We supply and service repair equipment for mould and tool shops. Our customers want to weld worn edges and small parts themselves, so we need a laser welding workstation at which the operator watches the weld through a microscope.

1. We expect to build 40 a year. Aim for a build cost under €15,000, without the laser source and the optics.
2. The laser gives 150 W mean and 1.5 kW peak. The spot must be adjustable during work, from 0.2 to 1.5 mm.
3. Work weighs up to 100 kg, centred on the work surface, and stands up to 180 mm tall. The weld must reach a field of 250 x 180 mm without reclamping.
4. Powered positioning: at least 20 mm/s level and 6 mm/s vertical with full load. The load must not sink when power fails, and the station must not tip at any end of travel.
5. Customers' clamps use 8 mm T-slots at 40 mm pitch, with M6 and M8 nuts.
6. The operator sits. Eyepieces stay between 1200 and 1400 mm above the floor. Firing must leave both hands free for steering the work and feeding wire.
7. Argon arrives by 6 mm tube at up to 3.8 bar; flow must be settable from 6 to 15 l/min. Fume leaves by the room's 64 mm hose.
8. It stands in a class 4 laser room. Stop button, key and room door must each cut the laser. No pulse may leave while the operator's view is unprotected.
9. Supply is one 230 V, 16 A socket.
10. No unit that has to be moved separately may weigh over 150 kg.
11. We are a general machine builder with machining, sheet metal, welding, painting, 3D printing and assembly. Outside suppliers cast, forge, mould, extrude, cut gears, wind springs and populate boards.

## Design

**What moves, and what the operator looks through**

The operator's eyes are at the eyepieces, so the first question is what moves. A head on a gantry would keep 100 kg of work still, but it would drag the eyepieces across 250 mm. I hold the head still and move the work in X, Y and Z.

Strokes are 300, 200 and 200 mm. Limit switches trip 3 mm before each end, which leaves 294 x 194 mm of field. The table's face runs from 725 to 925 mm above the floor. With the head down, a 175 mm objective focuses at about 835 mm, so work up to about 110 mm tall comes into focus. For 180 mm the table would have to sink another 70 mm, but its flange already stops 29 mm above the column's lid. So the head gets 100 mm of height by hand. The eyepieces then stand at 1265 to 1365 mm.

A lamp-pumped laser in the head, at about 3 % efficiency, would draw some 5 kW for 150 W of light. The socket gives 3.7 kW. I buy an air-cooled fibre laser of 700 W. It weighs 30 kg and goes with the electrics into a wheeled cabinet, which keeps each unit under 150 kg.

**Carrying 100 kg off to one side**

Pendant and joystick ride on the table's left end, where the hand is. They must not run into the left lamp, so X ends early to the right, and the table's middle travels from 39 mm right to 261 mm left of the column. At the far end the moment is 981 N x 0.261 m plus about 74 N m from the table itself: 330 N m.

- X carriages stand 124 mm apart. 330 / 0.124 = 2.66 kN is added to or taken from 0.63 kN a pair. The front rail takes 58 %, so one carriage sees 1.9 kN down or 1.2 kN up.
- Z carriages stand 122 mm apart on two rails: 330 / 0.122 / 2 = 1.35 kN sideways each. A load 0.1 m in front adds 1.35 x 0.1 / 0.122 / 2 = 0.55 kN fore and aft, 1.9 kN together.
- Y carriages stand 152 mm apart across and 104 mm along. They carry about 1.35 kN, up to 0.1 m in front: 0.34 + 1.09 + 0.65 = 2.1 kN on the worst.

Size 15 rails are rated at 11.4 kN and serve all three axes and the head. One rail of each driven pair lies against a milled shoulder; the other follows its carriages.

Plain pads on the lift would be cheaper. But 2.7 kN on each of two pads, at 0.15 friction, adds 0.8 kN to a 1.44 kN load (100 kg plus about 47 kg of moving parts). That leaves my drive nothing in hand at full speed, and play in the pads would let the table rock.

The lift drive is a Tr20 x 4 screw. A ball screw would need a brake; this one has a lead angle of 4 degrees and locks itself. The price is about 33 % efficiency. The stepper gives 1.7 N m at 300 rpm, and a 40 : 16 belt multiplies it: 2π x 1.7 x 2.5 x 0.33 / 0.004 = 2.2 kN at 8 mm/s. Without the belt's ratio, even the motor's slow torque of 2.4 N m lifts only 1.2 kN.

To lift the load, the belt pulls 87 N at the small pulley, more than the 75 N that the motor's shaft may take. The pulley therefore gets its own shaft in two 6000 bearings, and a jaw coupling joins it to the motor. A double-row angular contact bearing carries the screw.

X and Y use 16 x 5 ball screws on 1.2 N m steppers. At 300 rpm they give 2π x 0.8 x 0.9 / 0.005 = 0.9 kN at 25 mm/s. Rolling guides need far less; at the end of travel the rest meets the stop pins, so these have steel cores. Motor housing, bearing cover, end block and nut block are the same pieces on both axes.

**Base and post**

The base is an H of 160 x 80 grooved beams. The feet stand 345 mm either side of the middle, so the payload stays 84 mm inside them sideways and 87 mm at the front. A 120 mm square post carries the head from behind, leaving the space round the work open.

The head's bracket runs on two rails behind the post and rests on a knurled brass nut on an M16 bolt. Its 2 mm pitch locks itself, and nothing has to be unclamped. The full 100 mm takes 50 turns, which I accept for a setting made once a job.

Work driven up into the head lifts it off that nut, and should the work slide away, 20 kg would drop. So a switch on the bracket looks down at the nut's rim. Once the head is about 1 mm up, the controller stops everything but the table's descent. At its lowest the nut lies on its block and the bracket stays 1 mm above the post's cap, so the nut carries the head there too and the switch stays quiet.

At the full 100 mm the carriages lie against the post's cap. The head can't rise there, so the switch would stay quiet while the lift presses with up to 3.1 - 0.46 = 2.6 kN. The nut's last turn must therefore be left free: at 98 mm the head can still rise 2 mm, and the switch that sees the head at its top has already tripped, about 4 mm before the end.

**One objective for beam and eye**

The fibre ends in a collimator at the head's rear. The beam passes a safety shutter and a two-lens expander, and a dichroic mirror turns it down through the objective. The microscope looks through the same mirror and objective, so beam and view stay together when post or bracket flexes. A small stepper shifts the expander's second lens by 15 mm each way to change the spot.

The expander's lenses and the safety shutter stand on a 107 x 20 mm aluminium bench; its end plates carry nose and collimator. A tube encloses the expanded beam, which keeps the leads out of it. The spatter glass lies in a ring that unscrews by hand.

**How 40 a year decides the making**

A moulding tool at €10,000, spread over five years, would add €50 to every pendant shell, so I print the shell and the joystick case in PA12. Most plates and blocks, and the nose, are milled or turned from 6061. Cabinet panels are laser-cut in 1.5 mm steel and, but for the flat rear, bent, over a welded frame of 30 mm tube. Column covers are polished stainless.

Beams, post and fence are sawn from 6063 profile. The ram and its guide channel need sections of their own. I accept those two dies because milling 430 mm of hollow ram from solid would cost more each time.

**Circuits, cables and gas**

Key, stop button and door contact lie in series in both channels of a safety relay. It drops two contactors, which feed the laser and the drives. The view shutter has a contact that closes only while it is dark. That contact lies in series with the laser's fire input, so a shutter that stays clear, or a broken wire, blocks the pulse. A two-stage pedal fires, leaving both hands free.

Table cables hang in loops to a junction box on the post, outside the saddle's sweep. One 42-pole plug carries the wiring between station and cabinet; fibre, gas tube and the pedal's lead run separately. Argon passes a valve, a flow meter with a needle valve, and a relief valve that is the tube's way out through the cabinet's rear and blows off behind it at 0.5 bar. At 15 l/min, 3.5 m of tube and the nozzle need only about 0.15 bar, so it stays shut in use. The fume hose is clipped to the post.

**Assembly and service**

The base comes first. The column is built aside, from bearing and screw to belt, ram and guide plate, and bolted on. The flange is screwed to the ram; saddle and table then slide on along their carriages. The ends of each ball screw get their last tightening with the slide run up to them, so that the screw lines up. The head is built from the bench outward. The lift belt slips off below both shafts once the motor bridge is slid 7 mm in. A grease nipple in the ram's front feeds the lift nut through a tube.

**Check against the brief**

1. Cost: not costed; the parts list must be priced and summed against the €15,000 before release. Shared drive parts, steppers without encoders, printed cases and stock profiles serve it.
2. Laser power: met by the bought module. Spot range: to be tested.
3. Payload: met by calculation, 2.1 kN on the worst carriage, rated at 11.4 kN. Field: met in size, 294 x 194 mm, but missed on centred work that needs it all round: the weld reaches only 36 mm left of the table's middle and 40 mm behind it. The table must sit 89 mm further right and 50 mm further forward on its slides, with a rear apron low enough to clear the saddle, and pendant and joystick on an arm from the base. Height: met, about 205 mm with the head raised.
4. Speeds: met by calculation, 25 and 8 mm/s. Holding without power: met, 4 degrees of lead against about 6 of friction (0.1, greased bronze on steel). Tipping: met, 84 mm inside the feet at worst, 37 mm with the table moved forward.
5. Slots: met, eight at 40 mm pitch, 8 mm wide over a room of 16 x 7.5 mm, which takes the 13.5 mm wide M6 and M8 nuts.
6. Eyepieces: met, 1265 to 1365 mm. Free hands: met by the pedal. Sitting: not shown; the table's apron comes down to 640 mm, so leg room either side of the column has to be worked out for the seat's height with the head down and raised.
7. Argon: flow met, the meter covers 2 to 15 l/min. With its nozzle blocked, the jointed hose could burst apart at 3.8 bar near the operator's face, so the relief valve after the meter opens at 0.5 bar. That it keeps the hose below its rated 1 bar, with the needle valve wide open, is to be tested. Fume hose: 64 mm as asked, but drawing off the fume is missed: its mouth is clipped about 600 mm behind the weld, where even 0.05 m³/s of suction moves the air at only 0.05 / (10 x 0.6²) = 0.014 m/s; fume needs about 0.5. An arm must bring it to about 100 mm, and its path past lamps, gas hose and moving work has to be worked out for both ends of the head's height; how well it draws there, without stripping the argon, is to be tested.
8. Laser cut-off and view interlock: provided in the circuit, to be tested on each station.
9. Supply: met, 700 W for the laser and about 400 W for the 24 V supply at full load, of 3680 W.
10. Mass: about 125 kg for the station and 100 kg for the cabinet, both estimates to be weighed.

Weak spots remain. The field lies mostly right of the table's middle and in front of it. Steps are counted after homing, so a lost step goes unseen. The head only rests on its wheel, and work driven up into it lifts it until the switch stops the table; how far it has risen by then, and could drop, is to be tested. Only the operator's care keeps the nut's last turn free; without it, nothing stops the table when work meets the raised head. A pin across the bolt's end must stop the nut at 98 mm. With the head down, a switch stops the table about 1 mm below the gas nozzle's rim as drawn, so the hose must be bent up for flat work. A pendant tipped far over the work can still touch the lamp's gooseneck; its new arm must hold it out of reach. Leaning on the eyepieces with 50 N would bend the bare bench by about 0.9 mm there; cover and tie rods reduce that by an amount I have yet to measure.

Three changes are not in the model that follows, and all hold up its release: the table's move, with its arm for pendant and joystick, the fume arm, and the pin in the head's bolt. With the table moved, the load lies further forward on the X, Y and Z carriages alike, so all of them must be worked out again.

design.py (build123d, millimetres) builds the pieces and their assembly, and ends with product, the parts list, where each made piece names the folder of its shop programs. Part 1 of 6:

FILE: design.py
"""Open laser welding workstation: a three-axis table under a microscope head on a post, and its wheeled laser cabinet."""

import math
from collections import defaultdict

from build123d import *


UP, DOWN, LEFT, RIGHT, FRONT, BACK = (0, 0, 1), (0, 0, -1), (-1, 0, 0), (1, 0, 0), (0, -1, 0), (0, 1, 0)
ON, UNDER = (Align.CENTER, Align.CENTER, Align.MIN), (Align.CENTER, Align.CENTER, Align.MAX)


def pair(x, y, z):
    return [(-x, y, z), (x, y, z)]


def four(x, y, z, about=(0, 0)):
    return [(about[0] + i * x, about[1] + j * y, z) for j in (-1, 1) for i in (-1, 1)]


def upright(points, y):
    """A pattern of (x, z) on a face that looks along y."""
    return [(p[0], y, p[1]) for p in points]


def level(points, z):
    return [(p[0], p[1], z) for p in points]


def spots(places, points):
    """Where a pattern falls on each of several places."""
    return [tuple((place * Pos(p)).position) for place in places for p in points]


def circle_of(r, count, z, start=0):
    return [(r * math.cos(math.radians(start + k * 360 / count)), r * math.sin(math.radians(start + k * 360 / count)), z) for k in range(count)]


def row(count, pitch, middle=0):
    return [middle + (k - (count - 1) / 2) * pitch for k in range(count)]


# ---------------------------------------------------------------- sizes
# Metric screws
PITCH = {2.5: 0.45, 3: 0.5, 4: 0.7, 5: 0.8, 6: 1, 8: 1.25, 10: 1.5, 12: 1.75, 16: 2}
TAP_DRILL = {2.5: 2.05, 3: 2.5, 4: 3.3, 5: 4.2, 6: 5, 8: 6.8, 10: 8.5, 12: 10.2, 16: 14}
CLEARANCE = {2.5: 2.9, 3: 3.4, 4: 4.5, 5: 5.5, 6: 6.6, 8: 9}
COUNTERBORE = {3: 6, 4: 8, 5: 10, 6: 11, 8: 15}
CAP_HEAD = {2.5: 4.5, 3: 5.5, 4: 7, 5: 8.5, 6: 10, 8: 13}
KEY = {2.5: 2, 3: 2.5, 4: 3, 5: 4, 6: 5, 8: 6}
SMALL_KEY = {3: 2, 4: 2.5, 5: 3, 6: 4, 8: 5}
LEAD_IN = 0.5

# Grooved profiles: slot 8 on a 40 grid
GRID, GROOVE, LIP, GROOVE_ROOM, GROOVE_DEEP = 40, 8, 4.5, 20, 12.2

# Size 15 profile rails. Carriages, and one rail of each driven pair, lie against the shoulder of a milled seat
RAIL_W, RAIL_H, RAIL_PITCH, RAIL_GRIP, GUIDEWAY_H, CARRIAGE_L, CARRIAGE_W, CARRIAGE_HOLES = 15, 15, 60, 9.7, 28, 61.4, 34, 26
SEAT, SEAT_ROOM, SEAT_R, CARRIAGE_GRIP = 2, 1, 7.5, 16

# Base
BASE_TOP, BEAM_W, BEAM_H, BEAM_L, BEAM_END_T = 130, 160, 80, 670, 20
BASE_BOTTOM = BASE_TOP - BEAM_H
SPINE_REAR = 535
SPINE_FRONT = -62
SPINE_L = SPINE_REAR - SPINE_FRONT
BEAM_CORES = four(1.5 * GRID, GRID / 2, 0)
JOINT_T, JOINT_W, JOINT_LEG = 6, 280, 120  # T-plates under both joints
JOINT_ON_BEAM, JOINT_ON_SPINE = four(120, GRID, 0, (0, 1.5 * GRID)), four(1.5 * GRID, 35, 0, (0, -60))
FOOT_H, FOOT_D, FOOT_STUD = 24, 40, 40

# Post and head bracket
POST, POST_TOP, POST_FOOT_T, POST_FOOT_L, POST_CAP_T, SHELF_GAP = 120, 976, 10, 220, 7, 1
POST_Y = SPINE_REAR + POST / 2
POST_L = POST_TOP - BASE_TOP - POST_FOOT_T
POST_CORES = four(GRID, GRID, 0)
POST_FOOT_Y = -10
POST_FOOT_ON_SPINE, POST_FOOT_ON_BEAM = four(GRID / 2, 14, 0, (0, -90)), pair(GRID, 2 * GRID, 0)
POST_BACK, POST_WALL, POST_CAP_LIP = POST_Y + POST / 2, 4, 23  # the cap's lip stops the head's carriages
HEAD_LIFT, HEAD_RAIL_L, HEAD_CARRIAGE_SPAN = 100, 270, 100  # the head runs on two rails behind the post
HEAD_CARRIAGE_Z = [POST_TOP - HEAD_LIFT - CARRIAGE_L / 2 - down for down in (HEAD_CARRIAGE_SPAN, 0)]
SHELF_T, SHELF_D, SHELF_BACK_T, SHELF_BACK_H, SHELF_SEAT_L = 20, 190, 40, 272, 174  # the upright plate lies behind the post
SHELF_Z, SHELF_BACK_Y = POST_TOP + POST_CAP_T + SHELF_GAP, POST_BACK + GUIDEWAY_H - SEAT
SLOT_NUT_NEAR, SLOT_NUT_FAR = 8, 14
SHELF_ROWS = {9: row(4, 27), 31: row(2, 54)}  # two rows: they hold the head's weight, and 2000 N m of a push from below
SHELF_EDGE_SCREWS = [(x, SHELF_BACK_Y - POST_Y + y, 0) for y, xs in SHELF_ROWS.items() for x in xs]
SHELF_BENCH_SCREWS = four(35, 40, 0)
JACK_M, JACK_L, JACK_Y, JACK_SLOT = 16, 150, SHELF_BACK_Y + SHELF_BACK_T / 2, (18, 112)  # the head rests on a wheel nut, 2 mm a turn
WHEEL_D, WHEEL_RIM, WHEEL_HUB, WHEEL_H = 78, 14, 36, 20
WHEEL_Z, JACK_TURNS = SHELF_Z - SHELF_BACK_H - WHEEL_H, 360 * HEAD_LIFT / PITCH[JACK_M]
JACK_BLOCK, JACK_GRIP = (110, 62, 25), 20
JACK_Z = WHEEL_Z - JACK_BLOCK[2]  # at its lowest the wheel lies on the block, and still carries the head clear of the post cap
SWITCH_HOLDER, SWITCH_HOLDER_X, SWITCH_HOLDER_Z = (40, 16, 12), 15, HEAD_CARRIAGE_Z[0]  # between the screws of the lower carriages
JUNCTION_Z, JUNCTION = 565, (110, 50, 160)
FIBRE_CLIP_Z, FIBRE_CLIP_T, FIBRE_CLIP_AT = (255, 305), 4, (14, 0, 7.5)

# Lifting column, about its own axis
COLUMN_Y, Z_RANGE = 47, (-105, 95)  # at its lowest the flange stays 29 over the lid, clear of fingers
SHEET, BEND_R = 1.5, 1.5
COVER_W, COVER_D, COVER_TOP, COVER_Y = 165, 235, 556, 8.5
CORE_W, CORE_D = COVER_W - 2 * SHEET, COVER_D - 2 * SHEET
COLUMN_FOOT_T, LID_T, LID_GAP, WIPER_T, WIPER_W, WIPER_SQUEEZE = 25, 8, 1, 3, 7, 1
GUIDE_Z = BASE_TOP + COLUMN_FOOT_T
COLUMN_FOOT_SCREWS = four(1.5 * GRID, 97, 0, (0, 8))
RAM_W, RAM_D, RAM_WALL, RAM_TOP = 126, 90, 6, 690
RAM_L = RAM_TOP + Z_RANGE[0] - GUIDE_Z
RAM_Z = RAM_TOP - RAM_L
RAM_PORTS, PORT_LUG = four(52, 34, 0), 7
PLUG_D, PLUG_HEAD, PLUG_M, PLUG_L, PLUG_Z = 32, 2, (20, 1.5), 16, 652
NIPPLE_M, NIPPLE_ROOM, ELBOW = 6, (10, 3), (5, 12, 18.5)  # an elbow's thread, height and reach; a tube leads the grease to the lift nut
Z_RAIL_X, Z_RAIL_L, RAM_RIB = 42, 420, 33  # two rails on the ram's back, over ribs inside it
Z_RAIL_MIDDLE, Z_CARRIAGE_Z = RAM_Z + 1 + Z_RAIL_L / 2, (388, 510)
GUIDE_GAP, GUIDE_WALL = 4, 6
GUIDE_W, GUIDE_D = RAM_W + 2 * (GUIDE_GAP + GUIDE_WALL), RAM_D + 2 * (GUIDE_GAP + GUIDE_WALL)
GUIDE_L = COVER_TOP - LID_T - GUIDE_Z
GUIDE_PORTS = four(72, 54, 0)
GUIDE_PLATE_Z, GUIDE_EAR_T = (346, 532), 10  # it carries the carriages, and closes the back of the guide channel
GUIDE_SEAT_Y = RAM_D / 2 - SEAT + GUIDEWAY_H
GUIDE_BACK = GUIDE_SEAT_Y + CARRIAGE_GRIP
GUIDE_EAR_Y = GUIDE_BACK - GUIDE_EAR_T
GUIDE_PLATE_SCREWS = [(x, z) for z in row(3, 75, sum(GUIDE_PLATE_Z) / 2) for x, _, _ in GUIDE_PORTS[:2]]
BELT_GATE_W, BELT_GATE_H, BELT_GATE_R = 60, 38, 6
SWITCH_LEAD, RAM_MARK = 3, (14, 3)  # every limit switch trips 3 before its stop
FOCUS_LIMIT = 2
LIFT_SWITCHES = [(0, RAM_Z + BELT_GATE_H + Z_RANGE[1] - SWITCH_LEAD), (0, 420), (18, 450)]  # they see the ram's belt gate, its mark and its groove
RAM_GROOVE_Z = (LIFT_SWITCHES[2][1] - Z_RANGE[1] - RAM_MARK[0] / 2, LIFT_SWITCHES[2][1] - FOCUS_LIMIT)
BAR_W, BAR_T = 45, 15
BAR_TOP_SCREWS, BAR_FACE_X, BAR_END_Y = pair(41, 32.5, BAR_T), 53, 20
COVER_SCREW_Z = (BASE_TOP + COLUMN_FOOT_T / 2, COVER_TOP - LID_T - BAR_T / 2)
COVER_BOTTOM, COVER_GLAND_Z = BASE_TOP + 2, 470
LIFT_D, LIFT_LEAD, LIFT_JOURNAL = 20, 4, 15  # Tr20 x 4
LIFT_BEARING, LIFT_RING, LIFT_RING_T, LIFT_RING_SCREWS = (15, 35, 15.9), 46, 3, four(17, 17, 0)
BEARING_PROUD = 0.2  # outer rings stand out of their seats, so that their covers clamp them
LIFT_SPACER, PULLEY_L, PULLEY_HUB, LIFT_END, LIFT_END_L = 8, 28, 8, GUIDE_Z + 6, 7  # the belt slips off under the screw's free end
BELT_PITCH, BELT_W, BELT_TEETH, BELT_SPAN = 5, 15, (40, 16), 90.5  # HTD 325-5M
PULLEY_Z = LIFT_END + LIFT_END_L
BELT_Z, LIFT_SEAT = PULLEY_Z + (PULLEY_L - PULLEY_HUB) / 2, PULLEY_Z + PULLEY_L + LIFT_SPACER
LIFT_SHOULDER = LIFT_SEAT + LIFT_BEARING[2]
STOOL_W, STOOL_D, STOOL_GATE, STOOL_GATE_H, STOOL_SCREWS = 104, 50, 80, 43, four(46, 15, 0)  # bearing bridge
STOOL_H = LIFT_SHOULDER - BEARING_PROUD - GUIDE_Z
LIFT_NUT_D, LIFT_NUT_L, LIFT_FLANGE_D, LIFT_FLANGE_T = 32, 44, 55, 12
LIFT_NUT_SCREWS = circle_of(22.5, 6, 0)
NUT_PLATE_T, NUT_PLATE_UP, NUT_PLATE_SCREW_Y = 20, 91, 8
LIFT_TOP = RAM_Z + NUT_PLATE_UP - LIFT_FLANGE_T + LIFT_NUT_L + Z_RANGE[1]
COLLAR_D, COLLAR_T = 32, 8
BRIDGE_W, BRIDGE_D, BRIDGE_H, BRIDGE_GATE, BRIDGE_GATE_H, BRIDGE_SCREW_X = 100, 60, 43, 64, 34, 41
TOWER_W, TOWER_H, TOWER_LIP, TOWER_WINDOW = 60, 87, 2, 26  # two bearings in the bridge's tower take the belt's pull off the motor
PULLEY_SHAFT_Z, TOWER_SEAT = BELT_Z - (PULLEY_L + PULLEY_HUB) / 2, BRIDGE_GATE_H + TOWER_LIP
PULLEY_SHAFT_L, PULLEY_SHAFT_COLLAR, PULLEY_SHAFT_FLAT, SHAFT_PLAY, SHAFT_PRESS = 60, 13, 10, 0.02, 0.01
MOTOR_NOTCH = (92, 12, 8)  # in the guide plate, over the motor and its plug: width, depth, corner
BRIDGE_SHIFT = (-7, 3)  # in, to slip the belt over the flanges; out, to tension it
NEMA, NEMA_PILOT, NEMA_SHAFT = 56.4, 38.1, (8, 21)  # NEMA 23 flange
NEMA_SCREWS = four(47.14 / 2, 47.14 / 2, 0)

# Cross slide: size 15 rails, 16 x 5 ball screws
Y_RANGE, X_RANGE = (-170, 30), (-200, 100)  # X ends before pendant and joystick reach the left lamp
TABLE_X, TABLE_Y = -61, 115
FLANGE_W, FLANGE_D, FLANGE_T, FLANGE_STEP = 192, 168, 32, (2, 20)
FLANGE_GATE_W, FLANGE_GATE_Y, FLANGE_GATE_DEEP, FLANGE_GATE_R = 68, 28, 11, 8
Y_RAIL_X, Y_CARRIAGE_Y, Y_RAIL_L = 76, 52, 365
Y_RAIL_MIDDLE = COLUMN_Y - TABLE_Y - sum(Y_RANGE) / 2
SADDLE_Z, SADDLE_T, SADDLE_FRONT, SADDLE_REAR = RAM_TOP + FLANGE_T + GUIDEWAY_H - 2 * SEAT, 40, -198, 205
X_RAIL_Y, X_CARRIAGE_X, X_RAIL_L = (-85, 115), 62, 485
X_RAIL_MIDDLE = -TABLE_X - sum(X_RANGE) / 2
TABLE_Z = SADDLE_Z + SADDLE_T + GUIDEWAY_H - 2 * SEAT
SCREW_D, SCREW_LEAD, SCREW_DROP = 16, 5, 30
NUT_D, NUT_FLANGE_D, NUT_FLANGE_T = 28, 48, 10
NUT_SCREWS = circle_of(19, 4, 0, 45)
NUT_BLOCK_W, NUT_BLOCK_H, NUT_BLOCK_L, NUT_BLOCK_SCREWS = 60, 40, 40, (23, 12)
Y_SCREW_Z, Y_SHOULDER, Y_THREAD = RAM_TOP + FLANGE_T + NUT_BLOCK_H / 2, 148, 268
X_SCREW_Y, X_SHOULDER, X_THREAD, X_NUT_X = -164, X_RAIL_MIDDLE - 255, 505, 53  # the motor lies at the left end
SADDLE_GATE_H = Y_SCREW_Z + SCREW_DROP - SADDLE_Z
LEDGE_T = TABLE_Z - SCREW_DROP - NUT_BLOCK_H / 2 - SADDLE_Z
HOUSING_W, HOUSING_BELOW, HOUSING_L, HOUSING_ROOM, HOUSING_SCREW_X, HOUSING_SCREW_Z = 64, 29, 74, 32, 24, (-10, -50)
SADDLE_GATE_W, LEDGE_Y = HOUSING_W + 0.1, X_SCREW_Y + NUT_BLOCK_W / 2  # the tunnel locates the Y housing and end block, the ledge the X nut block
WINDOW_W, WINDOW_L, WINDOW_Z = 28, 42, -47
FIXED_BEARING, FLOATING_BEARING, SPACER_L = (12, 28, 8), (10, 26, 8), 8
BEARING_COVER, BEARING_COVER_T, BEARING_COVER_SCREWS = 38, 4, four(13, 13, 0)
END_BLOCK_T, END_BLOCK_BELOW, BLOCK_GRIP = 14, 17, 32
BUFFER_D, BUFFER_H = 15, 20
SWITCH_L, SWITCH_W, SWITCH_H, SWITCH_GAP, SWITCH_SCREWS = 28, 24, 12, 1, pair(8, 19.5, 0)
END_CAP, SPOT_END_CAP = 11, 6  # a carriage's ends are plastic: the switches see the steel between them

# Table
TABLE_W, TABLE_D, TABLE_T = 800, 450, 20
TABLE_TOP = TABLE_Z + TABLE_T
TEE_Y, TEE_W, TEE_DEEP = row(8, GRID, 35), 16, 12  # slot 8, for M6 and M8 slot nuts
APRON_H, APRON_T, APRON_SCREW_X, APRON_SIDE_Y = 65, 12, row(5, 190), row(3, 160, -5)
REAR_APRON_H = 35  # clears the Y motor
APRON_BOLT_X, APRON_BOLT_DOWN = 312, 36
APRON_BLOCK, APRON_BLOCK_SCREW_X = (40, 15, 45), 12
APRON_BLOCK_Y = -TABLE_D / 2 + APRON_T + APRON_BLOCK[1] / 2
FENCE, FENCE_X, FENCE_SCREW_Y, FENCE_GRIP = 45, 352, (TEE_Y[1], TEE_Y[-1]), 30
TABLE_CLIPS = [(-334, 155, 0), (-291, 155, 0), (-286, 35, 0), (365, 155, 0)]  # the leads drop outside the saddle's sweep

# Head, about the beam's axis
BEAM_Z, FOCUS_Y = 1075, -12
HEAD_R, HEAD_SKIRT, HEAD_TUCK = 64, 55, 25
HEAD_BOTTOM = SHELF_Z + SHELF_T - BEAM_Z
BENCH_T, BENCH_FRONT, BENCH_REAR, BENCH_W = 20, 94, 748, 2 * (HEAD_SKIRT - SHEET)
BENCH_TOP = HEAD_BOTTOM + BENCH_T
FRONT_PLATE_T, REAR_PLATE_T, EAR_X, EAR_H = 16, 12, 72, 30
LAP, LAP_PLAY, RIM_HOLES = 2.5, 0.3, pair(41, 41, 0)  # the cover laps over a step on both end plates
BEAM_TUBE_WALL, BEAM_TUBE_L, BENCH_CLIP_X, BENCH_CLIP_Y = 2, 240, 37, (180, 290, 470, 670)  # they keep the leads out of the beam
BENCH_END_SCREWS = pair(44, HEAD_BOTTOM + BENCH_T / 2, 0)
ROD_D, RODS = 8, four(53.5, 22.5, 0)
SKIRT_SCREW_Y = row(3, 280, (BENCH_FRONT + BENCH_REAR) / 2)
NOSE_D, NOSE_FLAT, NOSE_FRONT, NOSE_REAR, NOSE_COVER_T = 108, 46.5, -60, BENCH_FRONT - FRONT_PLATE_T, 5
NOSE_FLAT_END = {1: 32, -1: 68}
NOSE_COVER_SCREWS, NOSE_SCREWS = four(29, 34.5, 0), four(30, 30, 0)
SPIGOT_D, SPIGOT_L, BEAM_BORE, MIRROR_ROOM, MIRROR_ROOM_END, MIRROR_SEAT, MIRROR_SEAT_DEEP = 50, 4, 25, 64, 16, 80, 10
VIEW_BORE, FILTER_D, FILTER_T, SHUTTER_T, CELL_SPIGOT = 36, 44, 2, 5, 3
GAS_Y, GAS_Z, LEAD_Z = 55, -36, 42
ADAPTER_D, ADAPTER_H, ADAPTER_SEAT, ADAPTER_SEAT_DEEP, ADAPTER_SCREWS = 78, 12, 50, 8, four(22, 22, 0)
CELL_D, CELL_H, CELL_SCREWS, CELL_CLAMP_Z = 58, 25.5, circle_of(25.5, 4, 0, 45), -7
CELL_M, CELL_THREAD_L = (60, 0.75), 7  # the glass ring screws on by hand
GLASS_RING_D, GLASS_RING_H, GLASS_RING_THREAD, GLASS_RING_RELIEF = 64, 6, 5, (60.4, 1.3)
OBJECTIVE_D, OBJECTIVE_T, CELL_FLOOR = 40, 10, 5
CORD, CORD_ROOM, STACK_CORD, STACK_ROOM = 2, 1.6, 3, 2.4  # an O-ring cushions each glass, a thicker one the stack of filters and shutter
MIRROR, MIRROR_BLOCK, MIRROR_BLOCK_Y, MIRROR_PLATE_T, MIRROR_VIEW = (44, 56, 3), 44, -44, 6, 30
MIRROR_PLATE_SCREWS, MIRROR_SCREWS = circle_of(36, 3, 0, 90), [(-16, 16), (16, 16), (16, -6)]
MIRROR_SPRING = {"wire": 0.8, "outer": 6, "active_coils": 3, "free_length": 7.5, "fitted_length": MIRROR_BLOCK_Y - NOSE_FRONT - MIRROR_SEAT_DEEP}
SPOT_Y, SPOT_RANGE, SPOT_MOTOR, SPOT_RAIL_L, SPOT_RAIL_HOLES = 350, (-15, 15), (30, -30), 64, row(3, 25)
SPOT_CARRIAGE, SPOT_CARRIAGE_HOLES, SPOT_MOTOR_SCREWS, SPOT_NUT_SCREWS = (27, 34.7, 13), four(10, 7.5, 0), four(11.5, 11.5, 0, SPOT_MOTOR), 7
LENS_D, LENS_T, LENS_CLEAR, CARRIER_T, CARRIER_FOOT_T, STAND_T, STAND_W, STAND_Y = 25, 3, 22, 8, 5, 12, 92, 400
STAND_SCREW_X, BEAM_SHUTTER_Y, BEAM_SHUTTER_SCREW_X = (-34, 0), 490, 16
COLLIMATOR_D, COLLIMATOR_SCREWS, HEAD_GLANDS = 36, four(17, 17, 0), pair(33, -35, 0)
EYE_SPAN, EYE_TILT, TUBE_D, TUBE_L = 62, 45, 34, 86
LAMP_PATHS = {
    "left": [(-80, 86, 0), (-116, 80, -4), (-161, 55, -19), (-190, 15, -38), (-165, -15, -65), (-132, -22, -95), (-102, -20, -129)],
    "right": [(80, 86, 0), (133, 86, 3), (166, 66, 14), (176, 15, 27), (136, -33, 15), (102, -44, -14), (80, -36, -53)]}
LAMP_AIM = {"left": (22, 4, -32), "right": (-16, 8, -27)}
HOSE_PATH = [(0, GAS_Y, -NOSE_FLAT - 12), (0, GAS_Y, -85), (-3, GAS_Y, -115), (-1, 52, -155), (-6, 44, -189), (-7, 27, -212)]
HOSE_BEADS, HOSE_D, HOSE_BORE, NOZZLE_L, NOZZLE_AIM = 13, 16, 5, 30, (6, -25, -24)

# Pendant, about the middle of its face's lower edge
PENDANT_W, PENDANT_H, PENDANT_T, PENDANT_DEEP, PENDANT_WALL, LOBE, LOBE_R = 170, 164, 8, 40, 3, (22, 173), 32
PENDANT_BALL, PENDANT_YAW, PENDANT_TILT = (-415, TABLE_Y + TEE_Y[2], 881), 17.5, 66
PENDANT_STUD = (-8, -16, -22)
PENDANT_LUG, PENDANT_LUG_SCREWS = (28, 30, 24), four(8, 6.5, 0, (PENDANT_STUD[0], 15.5))  # leads a blow on the stop button to the ball head
PENDANT_SCREWS, PENDANT_BOSS, FILM_NOTCH = four(76, 73, 0, (0, PENDANT_H / 2)), 8, 6
PENDANT_GLANDS = {"bus": (52, 40), "stop": (68, 62), "joystick": (26, 42)}
PENDANT_DISPLAY, STOP_AT, STOP_HOLE, STOP_COLLAR = (-5, 106), (22, 180), 16.2, 36
PENDANT_KEYS = [*((64, y, 20, 8) for y in row(5, 13.5, 100)), *((x, 72, 18, 8) for x in row(5, 21, -4)), *((-35, y, 29, 9) for y in row(4, 11.5, 39)),
                *((x, y, 17, 8) for x in row(4, 21, 32.5) for y in row(2, 11, 37.5))]
PENDANT_FOOT_D, PENDANT_FOOT_H = 62, 28
DISPLAY_WINDOW, DISPLAY_BOARD, DISPLAY_SCREWS, DISPLAY_DEEP, BOARD_T, BOARD_GAP, FILM_T = (102, 54), (130, 76), four(60, 33, 0), 8, 1.6, 8, 0.6
TAIL_SLOT, TAIL_AT = (30, 5), (16, -52)  # passes the key film's tail with its 10-way socket, 25.4 x 2.6
JOYSTICK_AT, JOYSTICK_YAW, JOYSTICK_TILT, JOYSTICK_FRONT_H = (-304, -62), -4, 9, 50
JOYSTICK_BOX, JOYSTICK_RIM, JOYSTICK_TRAY, JOYSTICK_CUP, JOYSTICK_Y = (112, 150, 22), 13, 8, 68, 52
JOYSTICK_SCREWS, JOYSTICK_LID_D, JOYSTICK_LID_T, JOYSTICK_LID_UP = circle_of(28, 4, 0, 45), 62, 3, 6
JOYSTICK_CABLE, JOYSTICK_CABLE_Z, JOYSTICK_FOOT = 8, 14, 12
JOYSTICK_LID_SCREWS = circle_of(26.5, 3, 0, -90)
JOYSTICK_SOLE, JOYSTICK_CLAMP = 6, (-274, TABLE_Y + TEE_Y[1])  # a thumb screw under the box clamps its sole to a T-slot

# Cabinet, about the middle of its front
CABINET_AT, CABINET_YAW = (-606, 522, 0), 28
CABINET_W, CABINET_D, CABINET_TOP, FLOOR_Z, FLOOR_T = 430, 750, 905, 154, 6
DECK = FLOOR_Z + FLOOR_T
SEAM_Y, SEAM_Z, SEAM, KNEE_Z, SLOPE = 155, 715, 0.6, 728, 26
TUBE, TUBE_WALL, TUBE_R = 30, 4, 4
UPRIGHT_X, UPRIGHT_Y = CABINET_W / 2 - SHEET - TUBE / 2, (SEAM_Y, CABINET_D - 2 * SHEET - TUBE / 2)
UPRIGHT_L = CABINET_TOP - SHEET - BEND_R - DECK
UPRIGHT_HOLES = row(3, 280, UPRIGHT_L / 2)
CHEEK_HOLES, SIDE_HOLES = [(-7.5, z) for z in UPRIGHT_HOLES[::2]], [(7.5, z) for z in row(2, 320, UPRIGHT_L / 2)]  # either side of the seam
PANEL_CLEARANCE = 5.5  # for M4, wide enough for a welded frame
TOP_RAIL_L, CROSS_RAIL_L = UPRIGHT_Y[1] - UPRIGHT_Y[0] - TUBE, 2 * UPRIGHT_X - TUBE
HOOD_SCREW_Y = row(2, 440, sum(UPRIGHT_Y) / 2)
RETURN, SIDE_SCREW_Y, SIDE_FLANGE_Y = 30, (260, 600), (178, 712)
BOSS_D, BOSS_H, ARM_W, ARM_L, ARM_TIP, ARM_SCREWS, ARM_GRIP = 70, 42, 30, 180, 16, (75, 150), 10.5
OUTRIGGERS = [((218, -38), 135), ((-218, -38), 45), ((245, 745), 225), ((-245, 745), -45)]
CASTOR_D, CASTOR_TRAIL, CASTOR_TURNS = 100, 34, (170, 200, 90, -50)
GUARD_D, GUARD_SEAT, GUARD_DEEP, GUARD_BEND, GUARD_TOP, GUARD_SCREW_Z = 14, 22.6, 15, 60, 892, (245, 662)
GUARD_TOP_SCREW = 163  # along the slope
GUARD_X, GUARD_Y = OUTRIGGERS[0][0][0] - 16, OUTRIGGERS[0][0][1] + 16
CABINET_DISPLAY = (-59, 103)
CABINET_KEYS = [*((74, y, 24, 10) for y in row(4, 14, 4)), (72, -40, 18, 12), *((x, -42, 17, 13) for x in row(5, 21, 4))]
FAN_AT, FAN, FAN_T, FAN_BORE, FAN_SCREWS, FAN_GUARD_D = (580, 360), 120, 25, 116, four(52.5, 52.5, 0), 165
FAN_GUARD_SCREWS, MAT_FRAME_T, MAT_RIB = pair(74, 0, 0), 8, 1.5  # a filter mat lies behind the guard
GRILLES_AT, GRILLE, GRILLE_HOLE, GRILLE_DEEP = [(74, z) for z in (260, 390)], 105, 92, 10  # filtered inlets in the right cheek
GRIP_AT, GRIP = (490, 602), (110, 54)
KEY_SWITCH_AT, PANEL_HOLE = (690, 420), 22.3
LASER, LASER_AT = (177, 502, 448), (93, 480)  # 19 inch, 4 units, on edge
LASER_SCREWS, FIBRE_AT, FIBRE_BOSS = four(60, 110, 0, LASER_AT), (93, 540), 8
DUCT, DUCT_WALL = (176, 296, 17.5), 18  # air comes in by fan and grilles; a frame of 25 foam, squeezed by 30 %, leads it from laser to vents
PLATE_T, PLATE_W, PLATE_Z = 2, 422, (200, 860)
PLATE_Y = UPRIGHT_Y[0] + TUBE / 2
SUPPLY_AT, SUPPLY_SCREWS = (-55, 290), four(75, 25, 0)
FILTER_AT, FILTER_SCREW_Z = (140, 290), 42
DRIVERS_AT, DRIVER_SCREW_Z = [(x, 450) for x in row(3, 55, -100)], 56
CONTROL_AT, CONTROL_BOARD, CONTROL_SCREWS = (85, 450), (160, 100), [(x, y, 0) for x in row(3, 75) for y in row(2, 90)]
MONITOR_AT = (61, -43)  # the control board's terminal for the view shutter's monitor contact
DIN_AT, DIN_L, DIN_SCREW_X = (0, 620), 350, 150
VALVE_AT, VALVE_SCREW_X = (90, 720), 10
PLATE_WINDOWS, PLATE_WINDOW = [(-100, 545), (-60, 700), (90, 790), (20, 545)], (90, 30)
REAR_GLANDS, MAIN_SWITCH_AT, VENTS = {"mains": (-150, 230), "argon in": (-150, 300), "argon out": (-100, 300), "fibre": FIBRE_AT}, (-110, 640), (93, 340)
GLAND_SIZES = {"mains": 20, "argon in": 12, "argon out": 12, "fibre": 32}
SOCKETS = {"Interlock socket": (-150, 380), "Pedal socket": (-100, 230)}
TRUNK_AT, TRUNK_CUT, TRUNK_SCREWS = (-45, 230), (36, 60), four(16, 41.5, 0)  # heavy-duty connector, size 10 B
METER_AT, METER_PORTS = (-50, 470), [(0, y, 0) for y in (-38, 38)]
RELIEF_VALVE = (18, 36, 14)  # diameter, height, and its vent's height; it stands where the argon leaves
EARTHS = {  # each sheet's own earth stud, and the way that it points
    "Cabinet floor": ((-125, 620, DECK), UP), "Cabinet left side": ((SHEET - CABINET_W / 2, 440, 645), RIGHT), "Cabinet right side": ((CABINET_W / 2 - SHEET, 440, 645), LEFT),
    "Cabinet front": ((-180, SHEET, 662), BACK), "Cabinet hood": ((-170, 225, CABINET_TOP - SHEET), DOWN), "Cabinet rear": ((-150, CABINET_D - SHEET, 480), FRONT)}
MAINS_EARTH = ((-105, 680, DECK), UP)  # for the mains lead's earth core alone
EARTH_AT = (-150, 740)
PEDAL_AT, MAINS_PLUG_AT = (260, -400, 0), (-600, 900)

# Bought parts
FIBRE_D, MAINS_PLUG, WELD_STUD, EARTH_TAG_T, GROMMET = 11, (39.5, 36.8, 17.5, 62), (4, 12, 5.5, 1), 0.8, (3, 2)
GLAND_THREAD, GLANDS = 8, {12: (15, 22, 7), 16: (19, 25, 10), 20: (25, 27, 9.6), 32: (36, 35, 21)}  # spanner, height, bore
LOCK_NUTS = {8: (13, 4, 1), 12: (15, 2.8, 1.5), 16: (19, 2.5, 1), 20: (24, 3, 1.5), 22: (26, 2.5, 1), 32: (36, 4, 1.5)}  # spanner, height, pitch
CLIP_D, CLIP_T, CLIP_AT = 8, 2, (11, 0, 5)
RAIL, SPOT_RAIL, CARRIAGE_TAP = (RAIL_W, RAIL_H, 4, 7.5, RAIL_GRIP), (12, 8, 3, 6, 3.5), {4: 5, 3: 3.6}  # width, height, screw, counterbore, grip
CARRIAGE, CARRIAGE_SCREWS = (CARRIAGE_W, CARRIAGE_L, GUIDEWAY_H), four(CARRIAGE_HOLES / 2, CARRIAGE_HOLES / 2, 0)
JOURNAL_L, DRIVE_END, SHAFT_NUT, CIRCLIP, COUPLING = 36, (10, 15), (12, 22, 10, 17), (9.6, 1), (25, 30)
MOTOR_L, LIFT_MOTOR_L, NEMA_FLANGE, NEMA_FLAT, MOTOR_PLUG = 56, 112, 5, 0.5, 5
SPOT_MOTOR_L, SPOT_MOTOR_TAP, SPOT_SCREW, SPOT_LEAD = 32, 2.5, (5, 90), 1  # NEMA 11 flange
JAW_HUB, LIFT_COUPLING_Z, TOWER_BORE = 11, TOWER_SEAT + 2 * FLOATING_BEARING[2] + 2, FLOATING_BEARING[1] + SHAFT_PLAY
LIFT_KEY, LIFT_LOCK_NUT, LIFT_SWITCH_L, BUFFER_STUD = (5, 20), (LIFT_JOURNAL, 25, 5, 21), 50, (6, 8)
LIFT_KEY_PLACE = Location(Plane((0, LIFT_JOURNAL / 2 - 3, PULLEY_Z + PULLEY_L - LIFT_KEY[1] / 2 - 1), x_dir=UP, z_dir=BACK))  # DIN 6885
BELT_BACK, BELT_LAND, BELT_TOOTH = 1.2, 0.57, 1.4
COLLIMATOR_L, LAMP_NECK, LAMP_HEAD, HOSE_END = 120, 7, (26, 40), 11
SCOPE_ROWS = [(0, 100, 96, 30), (6, 107, 102, 33), (22, 110, 104, 34), (45, 106, 102, 31), (70, 86, 92, 26)]  # height, width, depth, corner
SCOPE_Y, SCOPE_SEAM, EYE_CUP, EYEPIECE_L = 4, 0.6, 41, 41
EYE_SEAT = Location((0, -23, 42), (90 - EYE_TILT, 0, 0))
STOP_DEEP, BALL_D, BALL_HEAD_D, BALL_LEVER, JOYSTICK_BEZEL = 30, 20, 28, (-1, -0.2, 0), 3
BALL_NECK, BALL_THREAD = 9, 12
BALL_HEAD_H = PENDANT_BALL[2] - TABLE_TOP - PENDANT_FOOT_H
CABINET_FILM, CABINET_FILM_AT = (178, 116), (11, -2)
CASTOR_AXLE, CASTOR_GAP, CASTOR_TYRE, CASTOR_STEM = CASTOR_D / 2 - FLOOR_Z + BOSS_H, 26, (20, 11), 20
GRIP_DEEP, SUPPLY, FILTER, DRIVER, UNIT_FOOT, DIN_H, VALVE_PORT = 18, (215, 115, 30), (50, 64, 30), (34, 100, 76), 3, 7.5, 32
DIN_UNITS = {"Breaker": (36, 82, 74), "Contactor": (45, 77, 86), "Safety relay": (22.5, 99, 114), "Earth terminals": (26, 60, 54), "Terminals": (150, 76, 62)}  # width, height, depth
DIN_ROW = [("Breaker", -149), ("Contactor", -106), ("Contactor", -60), ("Safety relay", -25), ("Earth terminals", 2), ("Terminals", 92)]
TRUNK_BASE, TRUNK_HOOD, TRUNK_GLAND, TRUNK_INSERT, METER_STUD = (43, 73, 29), 60, 28, 16, 16
TRUNK_PEG, TRUNK_PEGS = 4, [(y, TRUNK_BASE[2] + 8) for y in row(2, 26)]
JUNCTION_FOOT, JUNCTION_GLAND, JUNCTION_SCREWS = 4, 14, four(GRID, JUNCTION[2] / 2 + 9, 0)
JUNCTION_PORTS, JUNCTION_PORT_Z = row(5, 28), 27
CORNER, CORNER_W, CORNER_T, CORNER_HOLE = 40, 36, 6, 24
EYE_BARREL = (30, 12)
EYE_SCREW, LENS_SCREW, JOYSTICK_SCREW = (3, 5, 7, 3), (3, 10, 12, 2.5), (6, 16, 24, 5, 10)  # thumb screws: thread, length, head, knurl, collar
EYE_CLAMPS = [EYE_SEAT * Location(Plane((s * (EYE_SPAN + EYE_BARREL[0]) / 2, 0, TUBE_L - 4), z_dir=(s, 0, 0))) for s in (-1, 1)]
FUME_D, FUME_RIB, FUME_PITCH, FUME_CUFF, HOSE_CLIP_T, HOSE_CLIP_Y = 64, 4, 24, 50, 4, 46
FUME_PATH = [(98, POST_Y + GRID - HOSE_CLIP_Y, 730), (150, 575, 610), (285, 565, 498), (395, 595, 400), (485, 630, 275), (530, 665, 150), (505, 705, 62), (415, 738, 40),
             (300, 760, 36), (170, 820, 36), (50, 950, 36), (-69, 1100, 36), (-178, 1220, 36), (-290, 1288, 36), (-395, 1352, 36)]


# ---------------------------------------------------------------- features that recur
def facing(way, points):
    return [Location(Plane(origin=p, z_dir=way)) for p in points]


def drill(d, depth, way, points):
    """Plain holes, from points on a face that looks along way."""
    with Locations(*facing(way, points)):
        Cylinder(d / 2, depth, align=UNDER, mode=Mode.SUBTRACT)


def tap(m, depth, way, points):
    """Blind tapped holes, drilled three pitches deeper."""
    drill(m, depth, way, points)
    drill(TAP_DRILL[m], depth + 3 * PITCH[m], way, points)


def counterbore(m, thickness, deep, way, points):
    drill(CLEARANCE[m], thickness, way, points)
    drill(COUNTERBORE[m], deep, way, points)


def cone(d, mouth, way, points):
    with Locations(*facing(way, points)):
        Cone(d / 2, mouth / 2, (mouth - d) / 2, align=UNDER, mode=Mode.SUBTRACT)


def countersink(m, thickness, way, points):
    drill(CLEARANCE[m], thickness, way, points)
    cone(CLEARANCE[m], 2.24 * m, way, points)  # ISO 10642


def seat(d, depth, way, points):
    """A bore that locates something, with its lead-in."""
    drill(d, depth, way, points)
    cone(d, d + 2 * LEAD_IN, way, points)


def post(d, length, way, points):
    with Locations(*facing(way, points)):
        Cylinder(d / 2, length, align=ON)


def block(x, y, z, mode=Mode.ADD):
    """A box between two values on each axis."""
    with Locations((sum(x) / 2, sum(y) / 2, sum(z) / 2)):
        Box(abs(x[1] - x[0]), abs(y[1] - y[0]), abs(z[1] - z[0]), mode=mode)


def span(size, middle=0):
    return middle - size / 2, middle + size / 2


def lane(middle, width, shoulder=0):
    """The flanks of a milled seat. That on the side of shoulder, -1 or 1, locates what lies in it; the others stand clear."""
    low, high = span(width, middle)
    return low - SEAT_ROOM * (shoulder >= 0), high + SEAT_ROOM * (shoulder <= 0)


def carriage_screws(carriages):
    return [p for x, y, _ in carriages for p in four(CARRIAGE_HOLES / 2, CARRIAGE_HOLES / 2, 0, (x, y))]


def outline(points):
    with BuildSketch() as shape:
        with BuildLine():
            Polyline(*points, close=True)
        make_face()
    return shape.sketch


def rounded(w, h, r, at=(0, 0)):
    with BuildSketch() as shape:
        with Locations(at):
            RectangleRounded(w, h, r)
    return shape.sketch


def hexagon(flats):
    with BuildSketch() as shape:
        RegularPolygon(flats / 2, 6, major_radius=False)
    return shape.sketch


def turned(profile, axis=Axis.Z):
    """Revolves a list of (radius, height)."""
    revolve((Plane.XZ if axis == Axis.Z else Plane.XY) * outline(profile), axis)


def sleeve(bore, outside, length, edge=0.3):
    r, big = bore / 2, outside / 2
    return [(r, 0), (big - edge, 0), (big, edge), (big, length - edge), (big - edge, length), (r, length)]


def folded(points, t=SHEET, r=BEND_R):
    """The section of a bent sheet: its outside runs through the points and turns left at each bend."""
    corners = [Vector(p) for p in points]
    lefts = [Vector(0, 0, 1).cross((b - a).normalized()) for a, b in zip(corners, corners[1:])]
    inside = [p + (a + b) * (t / (1 + a.dot(b))) for p, a, b in zip(corners, [lefts[0], *lefts], [*lefts, lefts[-1]])]
    with BuildSketch() as section:
        with BuildLine():
            Polyline(*corners, *inside[::-1], close=True)
        make_face()
        for spots, radius in ((corners[1:-1], r + t), (inside[1:-1], r)):
            fillet([v for v in section.vertices() if any((Vector(v) - p).length < 1e-6 for p in spots)], radius)
    return section.sketch


def grooved(w, h, along_w, along_h, opening=GROOVE, lip=LIP, room=GROOVE_ROOM, deep=GROOVE_DEEP, wall=7):
    """Corners of a rectangle with T-grooves at the given places on its long and short faces."""
    half = [(opening / 2, 0), (opening / 2, lip), (room / 2, lip), (room / 2, wall), (room / 2 - deep + wall, deep)]
    groove, points = [(-u, v) for u, v in half] + half[::-1], []
    for k, (length, out, places) in enumerate(2 * [(w, h, along_w), (h, w, along_h)]):
        side = [(-length / 2, -out / 2)] + [(at + u, v - out / 2) for at in places for u, v in groove]
        for _ in range(k):
            side = [(-y, x) for x, y in side]
        points += side
    return points


def quartered(points, at=(0, 0)):
    """A closed outline from its first quadrant, given anticlockwise."""
    top = points + [(-x, y) for x, y in points[::-1]]
    return [(at[0] + x, at[1] + y) for x, y in top + [(x, -y) for x, y in top[::-1]]]


# Extruded sections: outline, hollows, screw ports and the ports' diameter
BEAM_SECTION = (grooved(BEAM_W, BEAM_H, row(4, GRID), row(2, GRID)),
                [quartered([(18, 9), (13, 14), (13, 25), (6.5, 31.5), (6.5, 36.5)], (x, 0)) for x in row(3, GRID)] + [quartered([(7, 6.5)], (x, 0)) for x in row(2, 139)],
                four(1.5 * GRID, GRID / 2, 0) + four(GRID / 2, GRID / 2, 0), TAP_DRILL[8])
POST_SECTION = (grooved(POST, POST, row(2, 2 * GRID), row(2, 2 * GRID)),
                [quartered([(56, 26), (51, 26), (44, 33), (33, 33), (33, 44), (26, 51), (26, 56)])], POST_CORES, TAP_DRILL[8])
FENCE_SECTION = (grooved(FENCE, FENCE, [0], [0], 10, 3, 19, 13, 8), [quartered([(4, 4)], p) for p in four(16, 16, 0)], [(0, 0, 0)], 10)
_w, _d, (_x, _y, _) = RAM_W / 2, RAM_D / 2, RAM_PORTS[-1]
RAM_SECTION = (quartered([(_w, _d - 1), (_w - 1, _d)]),
               [quartered([(_w - RAM_WALL, _y - PORT_LUG), (_x - PORT_LUG, _y - PORT_LUG), (_x - PORT_LUG, RAM_RIB), (RAM_RIB, RAM_RIB), (RAM_RIB, _d - RAM_WALL)])], RAM_PORTS, TAP_DRILL[8])
_w, _d, (_x, _y, _) = GUIDE_W / 2, GUIDE_D / 2, GUIDE_PORTS[-1]
GUIDE_LUG_X = (_x - PORT_LUG, _x + PORT_LUG)
_half = [(GUIDE_LUG_X[0], -_d), *((x, -_y - PORT_LUG) for x in GUIDE_LUG_X), (GUIDE_LUG_X[1], PORT_LUG - _y), (_w, PORT_LUG - _y), (_w, _y - PORT_LUG), (GUIDE_LUG_X[1], _y - PORT_LUG),
         *((x, GUIDE_EAR_Y + SEAT) for x in GUIDE_LUG_X[::-1]), (GUIDE_LUG_X[0], _d - GUIDE_WALL), (_w - GUIDE_WALL, _d - GUIDE_WALL), (_w - GUIDE_WALL, GUIDE_WALL - _d)]
GUIDE_SECTION = (_half + [(-x, y) for x, y in _half[::-1]], [], GUIDE_PORTS, TAP_DRILL[6])


def profile(section):
    corners, hollows, ports, port_d = section
    with BuildSketch() as shape:
        add(outline(corners))
        for hollow in hollows:
            add(outline(hollow), mode=Mode.SUBTRACT)
        with Locations(*ports):
            Circle(port_d / 2, mode=Mode.SUBTRACT)
    return shape.sketch


# ---------------------------------------------------------------- base and post
def make_cross_beam():
    with BuildPart() as beam:
        extrude(profile(BEAM_SECTION), BEAM_L, dir=UP)
        drill(8, 18, DOWN, BEAM_CORES)
        drill(8, 18, UP, level(BEAM_CORES, BEAM_L))
    return beam.part


def make_spine():
    with BuildPart() as spine:
        extrude(profile(BEAM_SECTION), SPINE_L, dir=UP)
    return spine.part


def make_beam_end():
    with BuildPart() as end:
        extrude(rounded(BEAM_W, BEAM_H, 2), BEAM_END_T)
        counterbore(8, BEAM_END_T, 9, UP, level(BEAM_CORES, BEAM_END_T))
        tap(10, 30, FRONT, [(0, -BEAM_H / 2, BEAM_END_T / 2)])  # levelling foot
    return end.part


def make_joint_plate():
    with BuildPart() as plate:
        with BuildSketch() as shape:
            Polygon((-BEAM_W / 2, -JOINT_LEG), (BEAM_W / 2, -JOINT_LEG), (JOINT_W / 2, 0), (JOINT_W / 2, JOINT_LEG), (-JOINT_W / 2, JOINT_LEG), (-JOINT_W / 2, 0), align=None)
            fillet(shape.vertices(), 10)
        extrude(amount=-JOINT_T)
        drill(CLEARANCE[8], JOINT_T, UP, JOINT_ON_BEAM + JOINT_ON_SPINE)
    return plate.part


HEAD_CARRIAGES = [p for z in HEAD_CARRIAGE_Z for p in pair(GRID, z - SHELF_Z, 0)]
HEAD_RAIL_HOLES, HEAD_SHOULDER_X = row(5, RAIL_PITCH), GRID - CARRIAGE_W / 2
HEAD_SWITCH = Location(Plane((HEAD_SHOULDER_X - SWITCH_GAP, POST_BACK, POST_TOP - END_CAP - SWITCH_LEAD - 1), x_dir=DOWN, z_dir=BACK))  # sees that the head is up


def make_post():
    with BuildPart() as column:
        extrude(profile(POST_SECTION), POST_L, dir=UP)
        drill(8, 24, DOWN, POST_CORES)
        drill(8, 24, UP, level(POST_CORES, POST_L))
        drill(3, POST_WALL, BACK, spots([Pos(0, -POST_Y, POST_L - POST_TOP) * HEAD_SWITCH], SWITCH_SCREWS))
    return column.part


def make_post_foot():
    with BuildPart() as foot:
        extrude(rounded(POST, POST_FOOT_L, 3, (0, POST_FOOT_Y)), POST_FOOT_T)
        countersink(8, POST_FOOT_T, DOWN, POST_CORES)
        drill(CLEARANCE[8], POST_FOOT_T, DOWN, POST_FOOT_ON_SPINE + POST_FOOT_ON_BEAM)
    return foot.part


def make_post_cap():
    with BuildPart() as cap:
        extrude(rounded(POST, POST + POST_CAP_LIP, 2, (0, POST_CAP_LIP / 2)), POST_CAP_T)
        countersink(8, POST_CAP_T, UP, level(POST_CORES, POST_CAP_T))
    return cap.part


def make_bracket_shelf():
    with BuildPart() as shelf:
        extrude(rounded(POST, SHELF_D, 2, (0, (SHELF_D - POST) / 2)), SHELF_T)
        counterbore(8, SHELF_T, 9, UP, level(SHELF_EDGE_SCREWS, SHELF_T))
        counterbore(6, SHELF_T, 7, DOWN, SHELF_BENCH_SCREWS)
    return shelf.part


def make_bracket_back():
    wide, long = JACK_SLOT
    with BuildPart() as back:
        block(span(POST), (-SHELF_BACK_H, 0), (0, SHELF_BACK_T))
        fillet(back.edges().filter_by(Axis.Z).group_by(Axis.Y)[0], 10)
        with BuildSketch(), Locations((0, -SHELF_BACK_H)):
            SlotOverall(2 * long, wide, rotation=90)  # room for the jack's bolt
        extrude(amount=SHELF_BACK_T, mode=Mode.SUBTRACT)
        for x in span(2 * HEAD_SHOULDER_X + POST):
            extrude(rounded(POST, 2 * SHELF_SEAT_L, SEAT_R, (x, -SHELF_BACK_H)), SEAT, mode=Mode.SUBTRACT)
        counterbore(4, SHELF_BACK_T, SHELF_BACK_T - SEAT - CARRIAGE_GRIP, UP, level(carriage_screws(HEAD_CARRIAGES), SHELF_BACK_T))
        tap(8, 17, BACK, [(x, 0, z) for z, xs in SHELF_ROWS.items() for x in xs])
        tap(4, 11, UP, pair(SWITCH_HOLDER_X, SWITCH_HOLDER_Z - SHELF_Z, SHELF_BACK_T))
    return back.part


def make_jack_block():
    w, d, h = JACK_BLOCK
    with BuildPart() as holder:
        extrude(rounded(w, d, 3, (0, d / 2)), h)
        drill(JACK_M, h, DOWN, [(0, JACK_Y - POST_BACK, 0)])
        counterbore(8, d, d - JACK_GRIP, BACK, pair(GRID, d, h / 2))
    return holder.part

def make_switch_holder():
    w, d, h = SWITCH_HOLDER
    with BuildPart() as holder:
        extrude(rounded(w, d, 3, (0, d / 2)), h)
        drill(8, h, DOWN, [(0, d / 2, 0)])  # M8 x 1
        drill(CLEARANCE[4], d, BACK, pair(SWITCH_HOLDER_X, d, h / 2))
    return holder.part


WHEEL_PROFILE = [(JACK_M / 2, 0), (WHEEL_D / 2 - 1, 0), (WHEEL_D / 2, 1), (WHEEL_D / 2, WHEEL_RIM - 1), (WHEEL_D / 2 - 1, WHEEL_RIM), (WHEEL_HUB / 2, WHEEL_RIM),
                 (WHEEL_HUB / 2, WHEEL_H - LEAD_IN), (WHEEL_HUB / 2 - LEAD_IN, WHEEL_H), (JACK_M / 2, WHEEL_H)]


def make_jack_wheel():
    """Its rim is knurled. 200 N of head take 0.9 N m, 23 N at the rim, and the thread locks itself."""
    with BuildPart() as wheel:
        turned(WHEEL_PROFILE)
    return wheel.part


# ---------------------------------------------------------------- lifting column
def make_column_foot():
    z = COVER_SCREW_Z[0] - BASE_TOP
    with BuildPart() as foot:
        extrude(rounded(CORE_W, CORE_D, 3, (0, COVER_Y)), COLUMN_FOOT_T)
        tap(8, 14, UP, pair(BRIDGE_SCREW_X, BELT_SPAN, COLUMN_FOOT_T))
        counterbore(8, COLUMN_FOOT_T, 15, UP, level(COLUMN_FOOT_SCREWS, COLUMN_FOOT_T))
        counterbore(6, COLUMN_FOOT_T, 8, DOWN, GUIDE_PORTS + STOOL_SCREWS)
        for s, face, side in ((-1, FRONT, RIGHT), (1, BACK, LEFT)):  # cover screws
            tap(5, 11, face, pair(BAR_FACE_X - 12, COVER_Y + s * CORE_D / 2, z))
            tap(5, 11, side, [(-s * CORE_W / 2, COVER_Y + s * (CORE_D / 2 - BAR_END_Y - 20), z)])
    return foot.part


def make_bearing_bridge():
    with BuildPart() as bridge:
        extrude(rounded(STOOL_W, STOOL_D, 3), STOOL_H)
        block(span(STOOL_GATE), span(STOOL_D), (0, STOOL_GATE_H), Mode.SUBTRACT)
        seat(LIFT_BEARING[1], LIFT_BEARING[2] - BEARING_PROUD, UP, [(0, 0, STOOL_H)])
        drill(LIFT_BEARING[1] - 5, STOOL_H, UP, [(0, 0, STOOL_H)])
        tap(4, 11, UP, level(LIFT_RING_SCREWS, STOOL_H))
        tap(6, 15, DOWN, STOOL_SCREWS)
    return bridge.part


def make_bearing_ring():
    with BuildPart() as ring:
        extrude(rounded(LIFT_RING, LIFT_RING, 6), LIFT_RING_T)
        drill(LIFT_BEARING[1] - 5, LIFT_RING_T, DOWN, [(0, 0, 0)])
        drill(CLEARANCE[4], LIFT_RING_T, DOWN, LIFT_RING_SCREWS)
    return ring.part


LIFT_SPACER_PROFILE = sleeve(LIFT_JOURNAL + 0.1, 20, LIFT_SPACER)
COLLAR_PROFILE = sleeve(CLEARANCE[8], COLLAR_D, COLLAR_T, 0.5)
PLUG_RELIEF = (17.6, 3)
PLUG_PROFILE = [(NIPPLE_M / 2, -NIPPLE_ROOM[1]), (NIPPLE_ROOM[0] / 2, -NIPPLE_ROOM[1]), (NIPPLE_ROOM[0] / 2, 0), (PLUG_D / 2 - 0.1, 0), (PLUG_D / 2 - 0.1, -PLUG_HEAD), (PLUG_RELIEF[0] / 2, -PLUG_HEAD),
                *((d / 2, -PLUG_HEAD - PLUG_RELIEF[1]) for d in (PLUG_RELIEF[0], PLUG_M[0])), (PLUG_M[0] / 2, 1.2 - PLUG_L), (PLUG_M[0] / 2 - 1.2, -PLUG_L), (NIPPLE_M / 2, -PLUG_L)]


def make_lift_spacer():
    with BuildPart() as spacer:
        turned(LIFT_SPACER_PROFILE)
    return spacer.part


def make_stop_collar():
    with BuildPart() as collar:
        turned(COLLAR_PROFILE)
    return collar.part


def make_grease_plug():
    with BuildPart() as plug:
        turned(PLUG_PROFILE)
    return plug.part


def make_motor_bridge():
    (_, bore, width), top = FLOATING_BEARING, [(0, 0, TOWER_H)]
    with BuildPart() as bridge:
        extrude(rounded(BRIDGE_W, BRIDGE_D, 3), BRIDGE_H)
        block(span(TOWER_W), span(BRIDGE_D), (BRIDGE_H, TOWER_H))
        block(span(BRIDGE_GATE), span(BRIDGE_D), (0, BRIDGE_GATE_H), Mode.SUBTRACT)
        seat(NEMA_PILOT + 0.1, 3, UP, top)
        drill(HOUSING_ROOM, TOWER_H - TOWER_SEAT - 2 * width, UP, top)
        drill(TOWER_BORE, TOWER_H - TOWER_SEAT, UP, top)
        drill(bore - 4, TOWER_H, UP, top)
        extrude(Plane.XZ * rounded(TOWER_WINDOW, TOWER_WINDOW, 7, (0, LIFT_COUPLING_Z + COUPLING[1] / 2)), -BRIDGE_D / 2, mode=Mode.SUBTRACT)  # reaches the coupling
        tap(5, 10, UP, level(NEMA_SCREWS, TOWER_H))
        with BuildSketch(), Locations(*pair(BRIDGE_SCREW_X, -sum(BRIDGE_SHIFT) / 2, 0)):
            SlotCenterToCenter(BRIDGE_SHIFT[1] - BRIDGE_SHIFT[0], CLEARANCE[8], rotation=90)
        extrude(amount=BRIDGE_H, mode=Mode.SUBTRACT)
    return bridge.part


def pulley_shaft_profile():
    """From below: the pulley's seat, a collar, the journal of both bearings, and the coupling's seat."""
    pulley, journal, end = (NEMA_SHAFT[0] - SHAFT_PLAY) / 2, (FLOATING_BEARING[0] + SHAFT_PRESS) / 2, (DRIVE_END[0] - SHAFT_PLAY) / 2
    collar, low = PULLEY_SHAFT_COLLAR / 2, GUIDE_Z + TOWER_SEAT - PULLEY_SHAFT_Z
    high = low + 2 * FLOATING_BEARING[2]
    return [(0, 0), (pulley - LEAD_IN, 0), (pulley, LEAD_IN), (pulley, PULLEY_L), (collar, PULLEY_L), (collar, low), (journal, low), (journal, high), (end, high + 1),
            (end, PULLEY_SHAFT_L - LEAD_IN), (end - LEAD_IN, PULLEY_SHAFT_L), (0, PULLEY_SHAFT_L)]


def make_pulley_shaft():
    d = NEMA_SHAFT[0]
    with BuildPart() as shaft:
        turned(pulley_shaft_profile())
        block((d / 2 - NEMA_FLAT, d), span(d), (0, PULLEY_SHAFT_FLAT), Mode.SUBTRACT)  # flat for the pulley's set screw
    return shaft.part


def belt_gate(depth):
    with BuildSketch(Plane.XZ.offset(-depth / 2)) as gate:
        RectangleRounded(BELT_GATE_W, 2 * BELT_GATE_H, BELT_GATE_R)
    return gate.sketch


Z_CARRIAGES = [p for z in Z_CARRIAGE_Z for p in pair(Z_RAIL_X, z, 0)]
Z_RAIL_HOLES, Z_LANES = row(7, RAIL_PITCH), [lane(-Z_RAIL_X, RAIL_W), lane(Z_RAIL_X, RAIL_W, -1)]
GUIDE_STEPS = [(Z_RAIL_X - CARRIAGE_W / 2, GUIDE_SEAT_Y), (GUIDE_LUG_X[0] - 0.5, GUIDE_EAR_Y)]  # where the seats of carriages and ears begin, and their faces


def make_guide_channel():
    with BuildPart() as channel:
        extrude(profile(GUIDE_SECTION), GUIDE_L, dir=UP)
        extrude(belt_gate(GUIDE_D), GUIDE_D, dir=FRONT, mode=Mode.SUBTRACT)  # to change the belt
        block(span(2 * GUIDE_LUG_X[1]), (GUIDE_EAR_Y, GUIDE_BACK), (GUIDE_PLATE_Z[0] - GUIDE_Z, GUIDE_L), Mode.SUBTRACT)  # the guide plate stands in this seat
        drill(6, 20, DOWN, GUIDE_PORTS)
        drill(6, 20, UP, level(GUIDE_PORTS, GUIDE_L))
        tap(6, 13, BACK, [(x, GUIDE_EAR_Y, z - GUIDE_Z) for x, z in GUIDE_PLATE_SCREWS])
    return channel.part


def make_guide_plate():
    with BuildPart() as plate:
        block(span(2 * GUIDE_LUG_X[1]), (GUIDE_SEAT_Y - SEAT, GUIDE_BACK), GUIDE_PLATE_Z)
        for s in (-1, 1):
            for x, y in GUIDE_STEPS:
                block((s * x, s * GUIDE_LUG_X[1]), (0, y), GUIDE_PLATE_Z, Mode.SUBTRACT)
        extrude(Plane.XZ * rounded(MOTOR_NOTCH[0], 2 * MOTOR_NOTCH[1], MOTOR_NOTCH[2], (0, GUIDE_PLATE_Z[0])), -GUIDE_BACK, mode=Mode.SUBTRACT)
        drill(CLEARANCE[4], CARRIAGE_GRIP, BACK, upright(carriage_screws(Z_CARRIAGES), GUIDE_BACK))
        drill(CLEARANCE[6], GUIDE_EAR_T, BACK, upright(GUIDE_PLATE_SCREWS, GUIDE_BACK))
        drill(8, CARRIAGE_GRIP + SEAT, BACK, upright(LIFT_SWITCHES, GUIDE_BACK))  # M8 x 1
    return plate.part
